Builders of small machine tools and hoists fit 230 V inverter drives. When a motor slows, its energy comes back into the drive and has to be burnt off as heat. They need a tubular wirewound braking resistor that bolts to the metal panel of a ventilated cabinet and is wired to the drive's brake switch. The cabinet supplies the guard, fuse, thermal relay and earthed panel. The panel holes exist already, and cable trunking runs along both sides.

The maker fires small technical ceramics and presses sheet metal. It cannot grind fired ceramic, whose sizes stray by 1%. Its only covering for surfaces above 300 °C cannot be laid thinner than 2 mm.

| Need | Target or limit |
|---|---|
| Volume | 20,000 a year |
| Works cost | under 6 euros |
| Resistance | 14 to 18 ohm |
| Continuous power | 100 W in 40 °C cabinet air |
| Braking stop | 1.5 kJ from a 380 V DC link, every 15 s |
| Insulation, live parts to earth | 400 V: creepage 6.3 mm, clearance 5.5 mm |
| Leads | two ring terminals on M4 screws; 20 N pull, away from the panel or sideways across the resistor |
| Terminal temperature | 180 °C at most, for the lead insulation |
| Fixing | two M5 bolts at 204 ±1.5 mm centres, flat panel |
| Room | 240 long, 35 wide, 72 mm high from the panel |
| Mass | 300 g at most |

**Design reasoning**

**What a stop asks of the resistor**

At 380 V, 16 ohm draws 24 A and takes 9 kW, so a 1.5 kJ stop lasts about 0.17 s. One stop every 15 s averages 100 W, the same as the continuous rating. I size the body for 120 W to leave a margin.

There are two thermal cases: the steady temperature of the whole body, and the jump in the winding during a stop. The mechanical case is a 20 N pull at a terminal screw. Sideways, it twists the body and tilts a foot.

**Fitting the body between the bolts**

The bolts are 204 mm apart. Feet that point outward put each bolt 10.5 mm beyond the foot's inner face, which leaves room for a 182 mm tube. The resistor is then 217 mm long. Feet turned inward would hide the bolts under the hot body and push the end nuts out to about 2 × (102 + 10.5 + 15.5) = 256 mm, over the 240 allowed.

The terminals stand straight up from the panel. Laid sideways, a lug reaching 34.5 mm from the axis would not fit in 35 mm of width. The axis is 30 mm above the panel, so the whole stands 64.5 mm high.

**A hollow core with a sunk waist**

The core is steatite, 28 mm outside with an 18 mm bore. A solid core would add 46 cm³, or 125 g, and save only about 40 g of rod and nuts. That breaks the 300 g limit.

The covering must be at least 2 mm thick. On a plain 28 mm tube it would stand well proud, and the extra ceramic alone would add 75 g. So the tube is turned down to 24 mm over 171 mm. The covering then lies nearly flush with the ends, and the shoulders stop it and the terminals from moving along the tube. The wall at the waist is 3 mm.

The tube is extruded, turned while green, fired and used as it comes. Every joint to it must therefore accept 1% of scatter, which avoids grinding and serves the cost aim.

**Four metres of ribbon**

The winding is FeCrAl ribbon, 0.9 × 0.4 mm, in 52 turns at 2.9 mm pitch. That is 4.0 m, and 1.42 × 4.0 / 0.36 = 15.8 ohm. Round wire of the same section would be 0.68 mm thick and have about a fifth less surface to pass heat to its bed. Ribbon also lies flat for welding. The turns are 2.0 mm apart and differ by about 7 V in a stop.

The ribbon weighs 10 g and stores 4.8 J/K. Alone, it would jump 1,500 / 4.8 = 310 K. It needs close contact with ceramic and covering to share that heat, so it is fully bedded in mineral cement good for 600 °C. I estimate a rise of 145 K even at 1.8 kJ.

The cement is flowed on in layers and baked, without a mould. It measures 29.4 mm over the winding, 30.4 mm where the ribbon climbs to the terminals and 30.8 mm over the terminals. At 29.4 mm it would be only 1.5 mm thick over the climb, less than the maker can lay. At 30.4 mm it is 2 mm.

**Terminals that close on an unground tube**

A closed ring cannot pass the 28 mm ends, and a one-piece strap would have to be bent wide open to go round the waist. Each terminal band is therefore two like halves of 0.8 mm stainless 430. One pressing is used four times, which also serves the cost aim.

Each half is formed to 11.8 mm inside radius for a 12 mm seat. The 0.2 mm difference exceeds the 0.12 mm by which the fired radius strays, so squeezing the lug and tab together draws the band tight. Spot welds hold it. Ferritic steel grows 10.5 ppm/K against 8 for steatite, so little grip is lost when hot.

The lug is 8.5 mm wide with a 4.5 mm hole. It stands on a 5.5 mm neck that ends 1 mm above the cement. At its full width, the lug would have only 0.5 mm of cement at its edges. The neck has 2 mm. A 20 N sideways pull acts 8.5 mm above the cement. Taking the two leaves as separate, 170 N mm / 1.17 mm³ = 145 MPa. Hot 430 yields at about 200.

**Holding ceramic by compression**

Straps round the tube's ends would be simple, but they would cover the bare ceramic. Only about 4 mm of creepage would remain, against 6.3. Instead, a 5 mm steel rod through the bore pulls the feet against the end faces. A 0.5 mm mica cushion at each end evens out the unground contact.

Each foot is 1.2 mm DC01, blanked, then formed in one stroke and zinc plated. A 3 mm dish with a 45° wall enters the bore with 0.4 mm of play a side and centres the tube. Its floor seats the washer. A small dart stiffens the bend.

At 0.5 N m the nuts give about 0.5 / (0.2 × 0.005) = 500 N. With friction of 0.2 at 12 mm radius, the two end faces hold 2.4 N m. A sideways pull on a lug gives 20 N × 29 mm = 0.58 N m.

When hot, the rod outgrows the tube by about 182 × 4 ppm × 250 K = 0.2 mm. Spring washers follow it. The rod is nickel plated for the heat in the bore.

**Bought parts**

At each end there is an M5 flat washer, spring washer, hex nut and cap nut. The cap nut locks the hex nut and covers the thread. The rod enters it by 4.5 mm, or 3.6 to 5.4 as the tube's length strays, in a 6 mm thread.

Two M5 × 12 socket-head bolts with washers come in the box for the panel. They sit below the cap nuts, and the trunking leaves little room for a spanner from the side. A ball-ended key turns them from above, leaning outward about 18° past the cap nut.

One bolt is tightened fully and earths the resistor. The other is turned in until its washer just touches, so that its foot can slide as the tube grows. A hoist's shaking could loosen a plain bolt there and free a hot, live body. This bolt therefore has a coloured coat of adhesive on its thread, which sets after fitting and is good for 150 °C, above the 145 °C I estimate at the much hotter bands. A sheet in the box shows which bolt goes where. Bolts, washers, coat and sheet are not in the model yet.

**Order of assembly**

1. Set the half bands on the waist in a jig, squeeze them and spot weld lugs and tabs.
2. Weld the ribbon to one band, wind, weld it to the other, and measure the resistance.
3. Flow on the cement and bake, with lug tips and tube ends bare.
4. Pass the rod through. Add a foot with its mica at each end, then washers and hex nuts.
5. Stand the feet on a flat plate, tighten until the spring washers lie flat, and lock with the cap nuts.
6. Test resistance and insulation.

**Check against the brief**

- Volume: not shown. 20,000 a year suits press tools and extrusion, but the times for welding, winding and baking must be worked out against the maker's capacity.
- Cost: not costed. Parts and labour must be priced against the 6 euros before release. The unground tube, the shared half band, two like feet and the mouldless coat serve it.
- Resistance: met, 15.8 ohm, or 15.0 to 16.6 with 5% of scatter, within 14 to 18.
- Continuous power: to be tested. With 158 cm² of surface and an estimated 27 W/m²K, 100 W gives a 234 K rise, or about 275 °C.
- Braking stop: to be tested, on the estimate above.
- Creepage: met, about 10 mm from band edge over shoulder, bare ceramic and mica rim, against 6.3.
- Clearance: met, at least 6.5 mm from lug to foot and 11.5 from tab to panel, against 5.5.
- Leads: not settled. The 4.5 mm holes take M4 screws. The model has no M4 screws or nuts, and the buyer must be asked who supplies them.
- Lead pull: to be tested. The lug's neck carries it at 145 MPa, but the cement round its root and the foot are unproved. If the feet share the twist, a sideways pull tilts the nearer one with 19 N × 30 mm + 290 = 860 N mm, or 61 N at the edge of its base. Beside the bolt washer that is 61 × 9 / 4.1 mm³ = 135 MPa, ignoring help from the upright. DC01 yields at 140 or more, so this is the thinnest mechanical margin. It must be reckoned again for the thinnest sheet supplied, and the foot thickened if that yields.
- Terminal temperature: to be tested; I estimate 145 °C at the bands at 120 W.
- Fixing: met. The open slots take 200 to 210 mm, and still 202 to 208 with the longest or shortest tube, against 202.5 to 205.5.
- Room: met, 217 × 30.8 × 64.5 mm, and 219 long with the longest tube, within 240 × 35 × 72. Trunking at the edge of that room would be under 3 mm from a body at about 275 °C. The buyer must say where it runs and what heat it bears; it may need a shield.
- Mass: met, 273 g, or about 280 with the panel bolts, against 300.

Some weak spots remain. The sliding foot is safe only if the fitter gives it the coated bolt. To close that, both bolts must be coated and the earth path at the tight one checked. If the brake switch sticks closed, the resistor takes 9 kW at first, then about 325 V / 16 ohm = 20 A, or 6.6 kW, from the rectified mains until the cabinet's fuse or relay acts. How long it stands that without bursting or starting a fire must be tested, and a fuse and relay specified that cut the drive's supply sooner. Neither is settled or in the model below, and the resistor cannot be released until both are. A failed element is replaced, not repaired.

design.py (build123d, millimetres) builds the pieces and their assembly, and ends with product, the parts list, where each made piece names the folder of its shop programs. Its other words: joins: how the copies of a body hold; flexible: thin and springy; order: each copy with the way it comes from, and how far; stands: false if it is held, hung or bolted down; mounted: what a wall, door or bench holds; in_place: wound, tied or threaded where it sits; yearly: how many are made in a year; spec: the ratings, loads, sizes and flows of such a product; tools: tool points with their payload.

FILE: design.py
"""Tubular wirewound braking resistor, 120 W, 16 ohm."""
from math import acos, atan, ceil, degrees, sqrt

from build123d import *


AXIS_H = 30  # above the panel

# Tube
TUBE_D, TUBE_L, TUBE_CHAMFER = 28, 182, 0.4
BORE_D = 18
WAIST_D, WAIST_L = 24, 171  # sunk, so that the thick cement lies nearly flush with the ends
SHOULDER_R = 0.5
TUBE_R, WAIST_R = TUBE_D / 2, WAIST_D / 2

# Mica cushion
MICA_T = 0.5
MICA_HOLE = 19.6  # centres on the root of the foot's dish

# Foot
FOOT_T, FOOT_W, FOOT_L = 1.2, 28, 17
FOOT_BEND_R, FOOT_CORNER_R = 1, 0.8
SLOT_W, SLOT_L = 6.5, 13.4  # for an ISO 4762 M5 bolt and washer, turned from above by a ball-ended key that leans past the cap nut
DART_H, DART_L = 5, 2.3  # a V of 90 degrees that stiffens the bend
DISH_D, DISH_H, DISH_R = 19, 3, 2 * FOOT_T  # 45 degree cone that centres the tube
DISH_ROOT_R = FOOT_T / 2  # coined small, so that the mica slides home and lies flat
ROD_HOLE = 5.5  # ISO 273 clearance for M5
FIXING_CENTRES = 204  # of the panel bolts; their washers lie flat from 200 to 210
FOOT_Z = TUBE_L / 2 + MICA_T

# Terminal band, in two like halves that are spot welded at lug and tab; heights are from the axis
BAND_T, BAND_W, BAND_BEND_R, BAND_CORNER_R = 0.8, 5.5, 0.8, 0.6
BAND_GRIP = 0.2  # on the radius, more than the fired tube strays: the electrodes draw each band tight
LUG_W, LUG_H, LUG_TIP_R = 8.5, 29, 5.5
LUG_HOLE = 4.5  # ISO 273 clearance for the M4 screw of a ring terminal
NECK_H, TAB_H = 21.5, 18.5  # the lug widens only above the cement, which so keeps its full cover at the neck's edges
BAND_R = WAIST_R - BAND_GRIP
ROOT_H = sqrt((BAND_R + BAND_T + BAND_BEND_R) ** 2 - (BAND_T + BAND_BEND_R) ** 2)  # where lug and tab turn into the ring
ROOT_ARC = degrees(atan(ROOT_H / (BAND_T + BAND_BEND_R)))

# Coat
COVER = 2  # the thinnest that cement can be poured; lug roots and tabs come out thicker
COAT_R, COLLAR_R, COLLAR_EDGE_R = 14.7, 15.4, 0.8  # over the winding, and over the bands
CLIMB_R, CLIMB_W = 15.2, 6  # over the ribbon's climb to the bands; half of this ring lies inside the collar
COAT_H, COAT_TIP_R = 20.5, 1.5  # where it ends on the lugs
VALLEY_W, VALLEY_H, RIB_R = 1.6, 0.2, 3  # where it sinks between the turns, and the ribs' round flanks
BED = 0.04  # the ribbon's groove is this much deeper than the ribbon
BAND_Z = (WAIST_L - BAND_W) / 2 - COVER  # its edge is 8 from the foot; 400 V asks 6.3 of creepage

# Winding: 4.0 m of FeCrAl at 1.42 ohm mm2/m
TURNS, PITCH = 52, 2.9
RIBBON_W, RIBBON_T = 0.9, 0.4
RAMP_R, LAP_ARC = 5, 90  # each end climbs, then runs aslant to the middle of its band
WIND_R = WAIST_R + RIBBON_T / 2
WELD_R = BAND_R + BAND_T + RIBBON_T / 2
WIND_END = TURNS * PITCH / 2
RAMP_L = sqrt((WELD_R - RAMP_R) ** 2 - (WIND_R - RAMP_R) ** 2)
RAMP_ARC = degrees(acos((WIND_R - RAMP_R) / (WELD_R - RAMP_R)))
LAP_PITCH = (BAND_Z - WIND_END) * 360 / LAP_ARC

# Tie rod, M5 x 0.8 cut on both ends, to 6g after plating
THREAD_D, THREAD_PITCH, THREAD_L = 5, 0.8, 16
ROD_CHAMFER = 0.5

# Bought fasteners, M5
WASHER_D, WASHER_HOLE, WASHER_T = 10, 5.3, 1  # ISO 7089
SPRING_D, SPRING_B, SPRING_T, SPRING_SPLIT = 8.8, 1.6, 1.6, 0.3  # DIN 7980, pressed flat
NUT_AF, NUT_H, NUT_CHAMFER = 8, 4.7, 0.5  # ISO 4032
CAP_HEX_H, CAP_H, CAP_DOME_D, CAP_DEPTH = 4, 10, 7.6, 6  # DIN 1587
WASHER_Z = FOOT_Z + FOOT_T - DISH_H
SPRING_Z = WASHER_Z + WASHER_T
NUT_Z = SPRING_Z + SPRING_T
CAP_Z = NUT_Z + NUT_H
CAP_GRIP = 4.5  # of the rod in each cap nut, 3.6 to 5.4 as the fired tube's length strays
ROD_L = 2 * (CAP_Z + CAP_GRIP)

# Every piece is built with the resistor's axis along z and the panel toward +x.
ON_FLOOR = (Align.CENTER, Align.CENTER, Align.MIN)
LYING = Pos(0, 0, AXIS_H) * Rot(0, 90, 0)


def both_ends(piece, z, pose=Pos()):
    return [pose * Rot(turn, 0, 0) * Pos(0, 0, z) * piece for turn in (0, 180)]


def tube_outside():
    with BuildPart() as body:
        with BuildSketch(Plane.YZ):
            Rectangle(TUBE_R, TUBE_L, align=(Align.MIN, Align.CENTER))
            with Locations((WAIST_R, 0)):
                RectangleRounded(TUBE_R, WAIST_L, SHOULDER_R, align=(Align.MIN, Align.CENTER), mode=Mode.SUBTRACT)
        revolve(axis=Axis.Z)
    return body.part


def make_tube():
    with BuildPart() as tube:
        add(tube_outside())
        Hole(BORE_D / 2)
        ends = tube.edges().filter_by(GeomType.CIRCLE).group_by(Axis.Z)
        chamfer(ends[0] + ends[-1], TUBE_CHAMFER)
    return tube.part


def make_band():
    middle, bend_r = BAND_T / 2, BAND_BEND_R + BAND_T / 2
    with BuildPart() as band:
        with BuildLine():
            leg = Line((-NECK_H, middle), (-ROOT_H, middle))
            bend = JernArc(leg @ 1, leg % 1, bend_r, ROOT_ARC)
            ring = JernArc(bend @ 1, bend % 1, BAND_R + middle, -2 * ROOT_ARC)
            bend = JernArc(ring @ 1, ring % 1, bend_r, ROOT_ARC)
            Line(bend @ 1, (TAB_H, middle))
        with BuildSketch(Plane.YZ.offset(-NECK_H)):
            with Locations((middle, 0)):
                Rectangle(BAND_T, BAND_W)
        sweep()
        with BuildSketch(Plane.XZ.offset(-middle)):
            with Locations((-LUG_H, 0)):
                Circle(LUG_TIP_R)
                Rectangle(2 * LUG_TIP_R, LUG_W, mode=Mode.INTERSECT)
                Rectangle(LUG_H - NECK_H, LUG_W, align=(Align.MIN, Align.CENTER))
                Circle(LUG_HOLE / 2, mode=Mode.SUBTRACT)
        extrude(amount=BAND_T / 2, both=True)
        corners = [e for e in band.edges().filter_by(Axis.Y) if abs(e.center().X) > TUBE_R and abs(e.center().Z) > LUG_HOLE / 2]
        fillet(corners, BAND_CORNER_R)
    return band.part


def turns(section, radius, count, pitch=PITCH):
    """`count` left-hand turns of a section, upward from z = 0."""
    turn = Helix(pitch, pitch * min(count, 1), radius, lefthand=True).edge()
    path = Wire([Pos(0, 0, i * pitch) * turn for i in range(ceil(count))])
    with BuildPart() as coil:
        with BuildSketch(Plane.XZ):
            with Locations((radius, 0)):
                add(section)
        sweep(path=path, is_frenet=True)
    return coil.part


def make_winding(bed=0):
    ribbon = Pos(-bed / 2, 0) * Rectangle(RIBBON_T + bed, RIBBON_W)
    lap, coil = turns(ribbon, WELD_R, LAP_ARC / 360, LAP_PITCH), turns(ribbon, WIND_R, TURNS)
    with BuildPart() as end:
        with BuildLine():
            ramp = Line((WIND_R, 0), (WIND_R, -RAMP_L))
            JernArc(ramp @ 1, ramp % 1, RAMP_R, -RAMP_ARC)
        with BuildSketch(Plane.XZ):
            with Locations((WIND_R, 0)):
                add(ribbon)
        sweep()
        add(Rot(0, 0, -RAMP_ARC) * lap)
    with BuildPart() as winding:
        add([Pos(0, 0, -WIND_END) * coil, *both_ends(end.part, WIND_END)])
    return winding.part


def collar_outline(radius, cover):
    """Ring, lug root and tab of a whole band, with `cover` over lug root and tab."""
    with BuildSketch() as outline:
        Circle(radius)
        with Locations((-COAT_H, 0)):
            Rectangle(COAT_H + TAB_H + cover, 2 * (BAND_T + cover), align=(Align.MIN, Align.CENTER))
        fillet(outline.vertices().sort_by_distance((0, 0))[:4], BAND_BEND_R)
    return outline.sketch


def coat_inside():
    """Tube, bands and ribbon as one solid; the clefts at the bands' roots stay empty"""
    tube, half, ribbon, outline = tube_outside(), make_band(), make_winding(BED), collar_outline(BAND_R + BAND_T, 0)
    with BuildPart() as band:
        extrude(outline, amount=BAND_W / 2, both=True)
        add(both_ends(half, 0))
    with BuildPart() as element:
        add([tube, *both_ends(band.part, BAND_Z)])
        add(ribbon)
    return element.part


def make_coat():
    inside, outline = coat_inside(), collar_outline(COLLAR_R, COVER)
    with BuildSketch() as valley:
        with BuildLine():
            flank = RadiusArc((-VALLEY_H, 0), (VALLEY_H / 5, VALLEY_W / 2), -RIB_R)
            Line(flank @ 1, (2 * VALLEY_H, 0))
            mirror(about=Plane.XZ)
        make_face()
    valleys = turns(valley.sketch, COAT_R, TURNS - 3)  # they stop short of the climbs
    with BuildPart() as collar:
        extrude(outline, amount=BAND_W / 2 + COVER, both=True)
        tips = collar.edges().filter_by(Axis.Z).group_by(Axis.X)
        fillet(tips[0] + tips[-1], COAT_TIP_R)
        fillet(collar.faces().filter_by(Axis.Z).edges(), COLLAR_EDGE_R)
    with BuildPart() as climb:
        Cylinder(CLIMB_R, CLIMB_W)
        fillet(climb.edges().filter_by(GeomType.CIRCLE), COLLAR_EDGE_R)
    with BuildPart() as coat:
        Cylinder(COAT_R, 2 * BAND_Z, rotation=(0, 0, 90))
        add(Pos(0, 0, 1.5 * PITCH - WIND_END) * valleys, mode=Mode.SUBTRACT)
        add(both_ends(climb.part, BAND_Z - BAND_W / 2 - COVER))
        add(both_ends(collar.part, BAND_Z))
        add(inside, mode=Mode.SUBTRACT)
    return coat.part


def make_cushion():
    with BuildPart() as cushion:
        Cylinder(TUBE_R, MICA_T, align=ON_FLOOR)
        Hole(MICA_HOLE / 2)
    return cushion.part


def foot_form(depth):
    """All that lies in the angle of the foot, from `depth` under its outer face: bend, dish and dart."""
    size = 2 * AXIS_H
    shift = depth * (sqrt(2) - 1)
    heel, toe = Vector(AXIS_H - DART_H, 0, 0), Vector(AXIS_H, 0, DART_L)
    with BuildPart() as form:
        with Locations((AXIS_H - depth, 0, depth)):
            Box(size, size, size, align=(Align.MAX, Align.CENTER, Align.MIN))
        fillet(form.edges().filter_by(Axis.Y).group_by(Axis.X)[-1].sort_by(Axis.Z)[0], FOOT_BEND_R + FOOT_T - depth)
        with BuildSketch(Plane.XZ) as dish:
            rim = DISH_D / 2 - shift
            Polygon((0, depth - DISH_H), (rim - DISH_H, depth - DISH_H), (rim, depth), (TUBE_R, depth), (TUBE_R, size / 2), (0, size / 2), align=None)
            fillet(dish.vertices().sort_by_distance((rim, depth))[0], DISH_ROOT_R + depth)
            fillet(dish.vertices().sort_by_distance((rim - DISH_H, depth - DISH_H))[0], DISH_R + FOOT_T - depth)
        revolve(axis=Axis.Z)
        with BuildSketch(Plane(heel, x_dir=(0, 1, 0), z_dir=toe - heel)) as dart:
            crest = FOOT_BEND_R * (sqrt(2) - 1) + depth * sqrt(2)
            Polygon((0, crest), (-DART_H, crest - DART_H), (DART_H, crest - DART_H), align=None)
            fillet(dart.vertices().sort_by(Axis.Y)[-1], FOOT_BEND_R + depth)
        extrude(amount=2 * DART_H, both=True, mode=Mode.SUBTRACT)
    return form.part


def make_foot():
    outside, inside = foot_form(0), foot_form(FOOT_T)
    with BuildPart() as foot:
        with BuildSketch(Plane.XY.offset(-DISH_H)):
            Circle(FOOT_W / 2)
            Rectangle(AXIS_H, FOOT_W, align=(Align.MIN, Align.CENTER))
        extrude(amount=DISH_H + FOOT_L)
        add(outside, mode=Mode.INTERSECT)
        add(inside, mode=Mode.SUBTRACT)
        with BuildSketch(Plane.YZ):
            with Locations((0, FOOT_L)):
                SlotOverall(2 * SLOT_L, SLOT_W, rotation=90)
        extrude(amount=AXIS_H, mode=Mode.SUBTRACT)
        fillet(foot.edges().filter_by(Axis.X).group_by(Axis.Z)[-1], FOOT_CORNER_R)
        Hole(ROD_HOLE / 2)
    return foot.part


def make_rod():
    with BuildPart() as rod:
        Cylinder(THREAD_D / 2, ROD_L)
        chamfer(rod.edges().filter_by(GeomType.CIRCLE), ROD_CHAMFER)
    return rod.part


def make_washer():
    with BuildPart() as washer:
        Cylinder(WASHER_D / 2, WASHER_T, align=ON_FLOOR)
        Hole(WASHER_HOLE / 2)
    return washer.part


def make_spring_washer():
    with BuildPart() as washer:
        Cylinder(SPRING_D / 2, SPRING_T, align=ON_FLOOR)
        Hole(SPRING_D / 2 - SPRING_B)
        with Locations(Location((SPRING_D / 2, 0, SPRING_T / 2), (30, 0, 0))):
            Box(SPRING_D / 2, SPRING_SPLIT, 4 * SPRING_T, mode=Mode.SUBTRACT)
    return washer.part


def hexagon(height):
    flat, corner = NUT_AF / 2, NUT_AF / sqrt(3)
    with BuildPart() as body:
        with BuildSketch(Plane.XZ):
            Polygon((0, 0), (flat, 0), (corner, NUT_CHAMFER), (corner, height - NUT_CHAMFER), (flat, height), (0, height), align=None)
        revolve(axis=Axis.Z)
        with BuildSketch():
            RegularPolygon(flat, 6, major_radius=False)
        extrude(amount=height, mode=Mode.INTERSECT)
    return body.part


def make_nut():
    with BuildPart() as nut:
        add(hexagon(NUT_H))
        Hole(THREAD_D / 2)
    return nut.part


def make_cap_nut():
    with BuildPart() as cap:
        add(hexagon(CAP_HEX_H))
        Cylinder(CAP_DOME_D / 2, CAP_H - CAP_DOME_D / 2, align=ON_FLOOR)
        with Locations((0, 0, CAP_H - CAP_DOME_D / 2)):
            Sphere(CAP_DOME_D / 2, arc_size1=0, align=ON_FLOOR)
        Cylinder(THREAD_D / 2, CAP_DEPTH, align=ON_FLOOR, mode=Mode.SUBTRACT)
    return cap.part


if __name__ == "__main__":
    band = make_band()
    assembly = Compound(children=[
        LYING * make_tube(),  # Tube-1
        *[half for z in (BAND_Z, -BAND_Z) for half in both_ends(band, 0, LYING * Pos(0, 0, z))],  # Terminal band
        LYING * make_winding(),  # Winding-1
        LYING * make_coat(),  # Coat-1
        LYING * make_rod(),  # Tie rod-1
        *both_ends(make_cushion(), TUBE_L / 2, LYING),  # Mica cushion
        *both_ends(make_foot(), FOOT_Z, LYING),  # Foot
        *both_ends(make_washer(), WASHER_Z, LYING),  # Washer
        *both_ends(make_spring_washer(), SPRING_Z, LYING),  # Spring washer
        *both_ends(make_nut(), NUT_Z, LYING),  # Nut
        *both_ends(make_cap_nut(), CAP_Z, LYING),  # Cap nut
    ])

OUTWARD = {1: [1, 0, 0], 2: [-1, 0, 0]}
BANDS = [("Terminal band-1", "Terminal band-2"), ("Terminal band-3", "Terminal band-4")]
product = {
    "name": "Tubular wirewound braking resistor, 120 W, 16 ohm",
    "yearly": 20000,
    "pieces": {
        "Tube": {"folder": "tube", "material": "ceramic steatite", "finish": "#eeece4 ceramic"},
        # Thin straps, drawn into the tube by their grip. Ferritic steel grows little more than steatite
        # (10.5 against 8 ppm/K), so they stay tight when hot
        "Terminal band": {"folder": "terminal_band", "material": "stainless steel 430", "finish": "stainless steel", "flexible": True},
        "Winding": {"folder": "winding", "material": "kanthal FeCrAl", "finish": "steel", "flexible": True},
        # Hard mineral resistor cement, good for 600 C; at 120 W its middle reaches 305 C, and the bands 145 C
        "Coat": {"folder": "coat", "material": "cement", "finish": "#449452 ceramic"},
        "Tie rod": {"folder": "tie_rod", "material": "mild steel S235", "finish": "nickel",
                    "threads": [{"male": True, "d": THREAD_D, "pitch": THREAD_PITCH,
                                 "from": [0, 0, s * ROD_L / 2], "to": [0, 0, s * (ROD_L / 2 - THREAD_L)]} for s in (1, -1)]},
        "Mica cushion": {"folder": "mica_cushion", "material": "mica sheet", "finish": "#b8977a plastic"},
        "Foot": {"folder": "foot", "material": "steel DC01", "finish": "zinc steel"},
        "Washer": {"bought": "ISO7089 M5", "finish": "zinc steel"},
        "Spring washer": {"bought": "spring lock washer M5, DIN 7980, square section, 5.1 x 8.8 x 1.6",
                          "material": "zinc steel", "finish": "zinc steel", "grams": 0.42},
        "Nut": {"bought": "ISO4032 M5", "finish": "zinc steel"},
        "Cap nut": {"bought": "DIN1587 M5", "finish": "zinc steel"},
    },
    "joins": [
        *[[*pair, "weld"] for pair in BANDS],  # spot welds through lug and tab
        *[[half, "Tube-1", "clamp"] for pair in BANDS for half in pair],  # drawn tight as they are welded
        *[["Winding-1", half, "weld"] for half in ("Terminal band-2", "Terminal band-3")],  # two parallel-gap welds on each lap
        # The cement bonds to all that it covers, beds the turns, and keys each band by its lug root and tab
        *[["Coat-1", copy, "glue"] for copy in ("Tube-1", "Winding-1", *BANDS[0], *BANDS[1])],
    ],
    "order": [
        {"put": ["Tube-1"]},
        *[{"put": [half], "from": [0, side, 0], "travel": 25} for pair in BANDS for half, side in zip(pair, (1, -1))],
        {"put": ["Winding-1"], "in_place": "wound"},
        {"put": ["Coat-1"], "in_place": "poured"},
        {"put": ["Tie rod-1"], "from": OUTWARD[1], "travel": ROD_L},
        *[step for n, way in OUTWARD.items() for step in (
            {"group": f"end {n}", "steps": [{"put": [f"Foot-{n}"]}, {"put": [f"Mica cushion-{n}"], "from": OUTWARD[3 - n], "travel": 10}]},
            {"put": [f"@end {n}"], "from": way, "travel": 25})],
        # The nuts are run on until the spring washers lie flat (0.5 N m), then locked by the cap nuts
        *[{"put": [f"{name}-{n}"], "from": way, "travel": 25}
          for name in ("Washer", "Spring washer", "Nut", "Cap nut") for n, way in OUTWARD.items()],
    ],
    "stands": False,
    "mounted": ["Foot-1", "Foot-2"],  # the tight bolt earths its foot, and through the rod the sliding one; guard, fuse and thermal relay belong to the cabinet
    "spec": {
        "watts": 120, "watts_lost": 120, "ohms": 16, "amps": 2.7,
        "volts": 380, "hz": 0,  # braking pulses of 24 A from the DC link; 2.7 A is continuous, at 44 V
        "pulse": {"joules": 1800, "seconds": 0.2, "every_seconds": 15},  # the limit at 380 V; it adds 145 K to the bedded ribbon
        "cooling": "AN", "ip": 0, "hot": {"Winding-1": 325, "Coat-1": 305},
        "size": [2 * (FOOT_Z + FOOT_L), None, AXIS_H + LUG_H + LUG_TIP_R], "grams": 273,
        "mates": [*[[pair[0], "lug M4"] for pair in BANDS],
                  *[[f"Foot-{n}", "panel slot M5", [way[0] * FIXING_CENTRES / 2, 0, 0], [0, 0, -1]] for n, way in OUTWARD.items()]],
        "swap": {"pull": [0, 0, 1], "grip": "Coat-1", "live": False, "tools": True},
        "loads": [{"on": pair[0], "newtons": 20, "way": pull, "at": [way[0] * BAND_Z, 0, AXIS_H + LUG_H]}
                  for pair, way in zip(BANDS, OUTWARD.values()) for pull in ([0, 0, 1], [0, 1, 0])],
    },
}
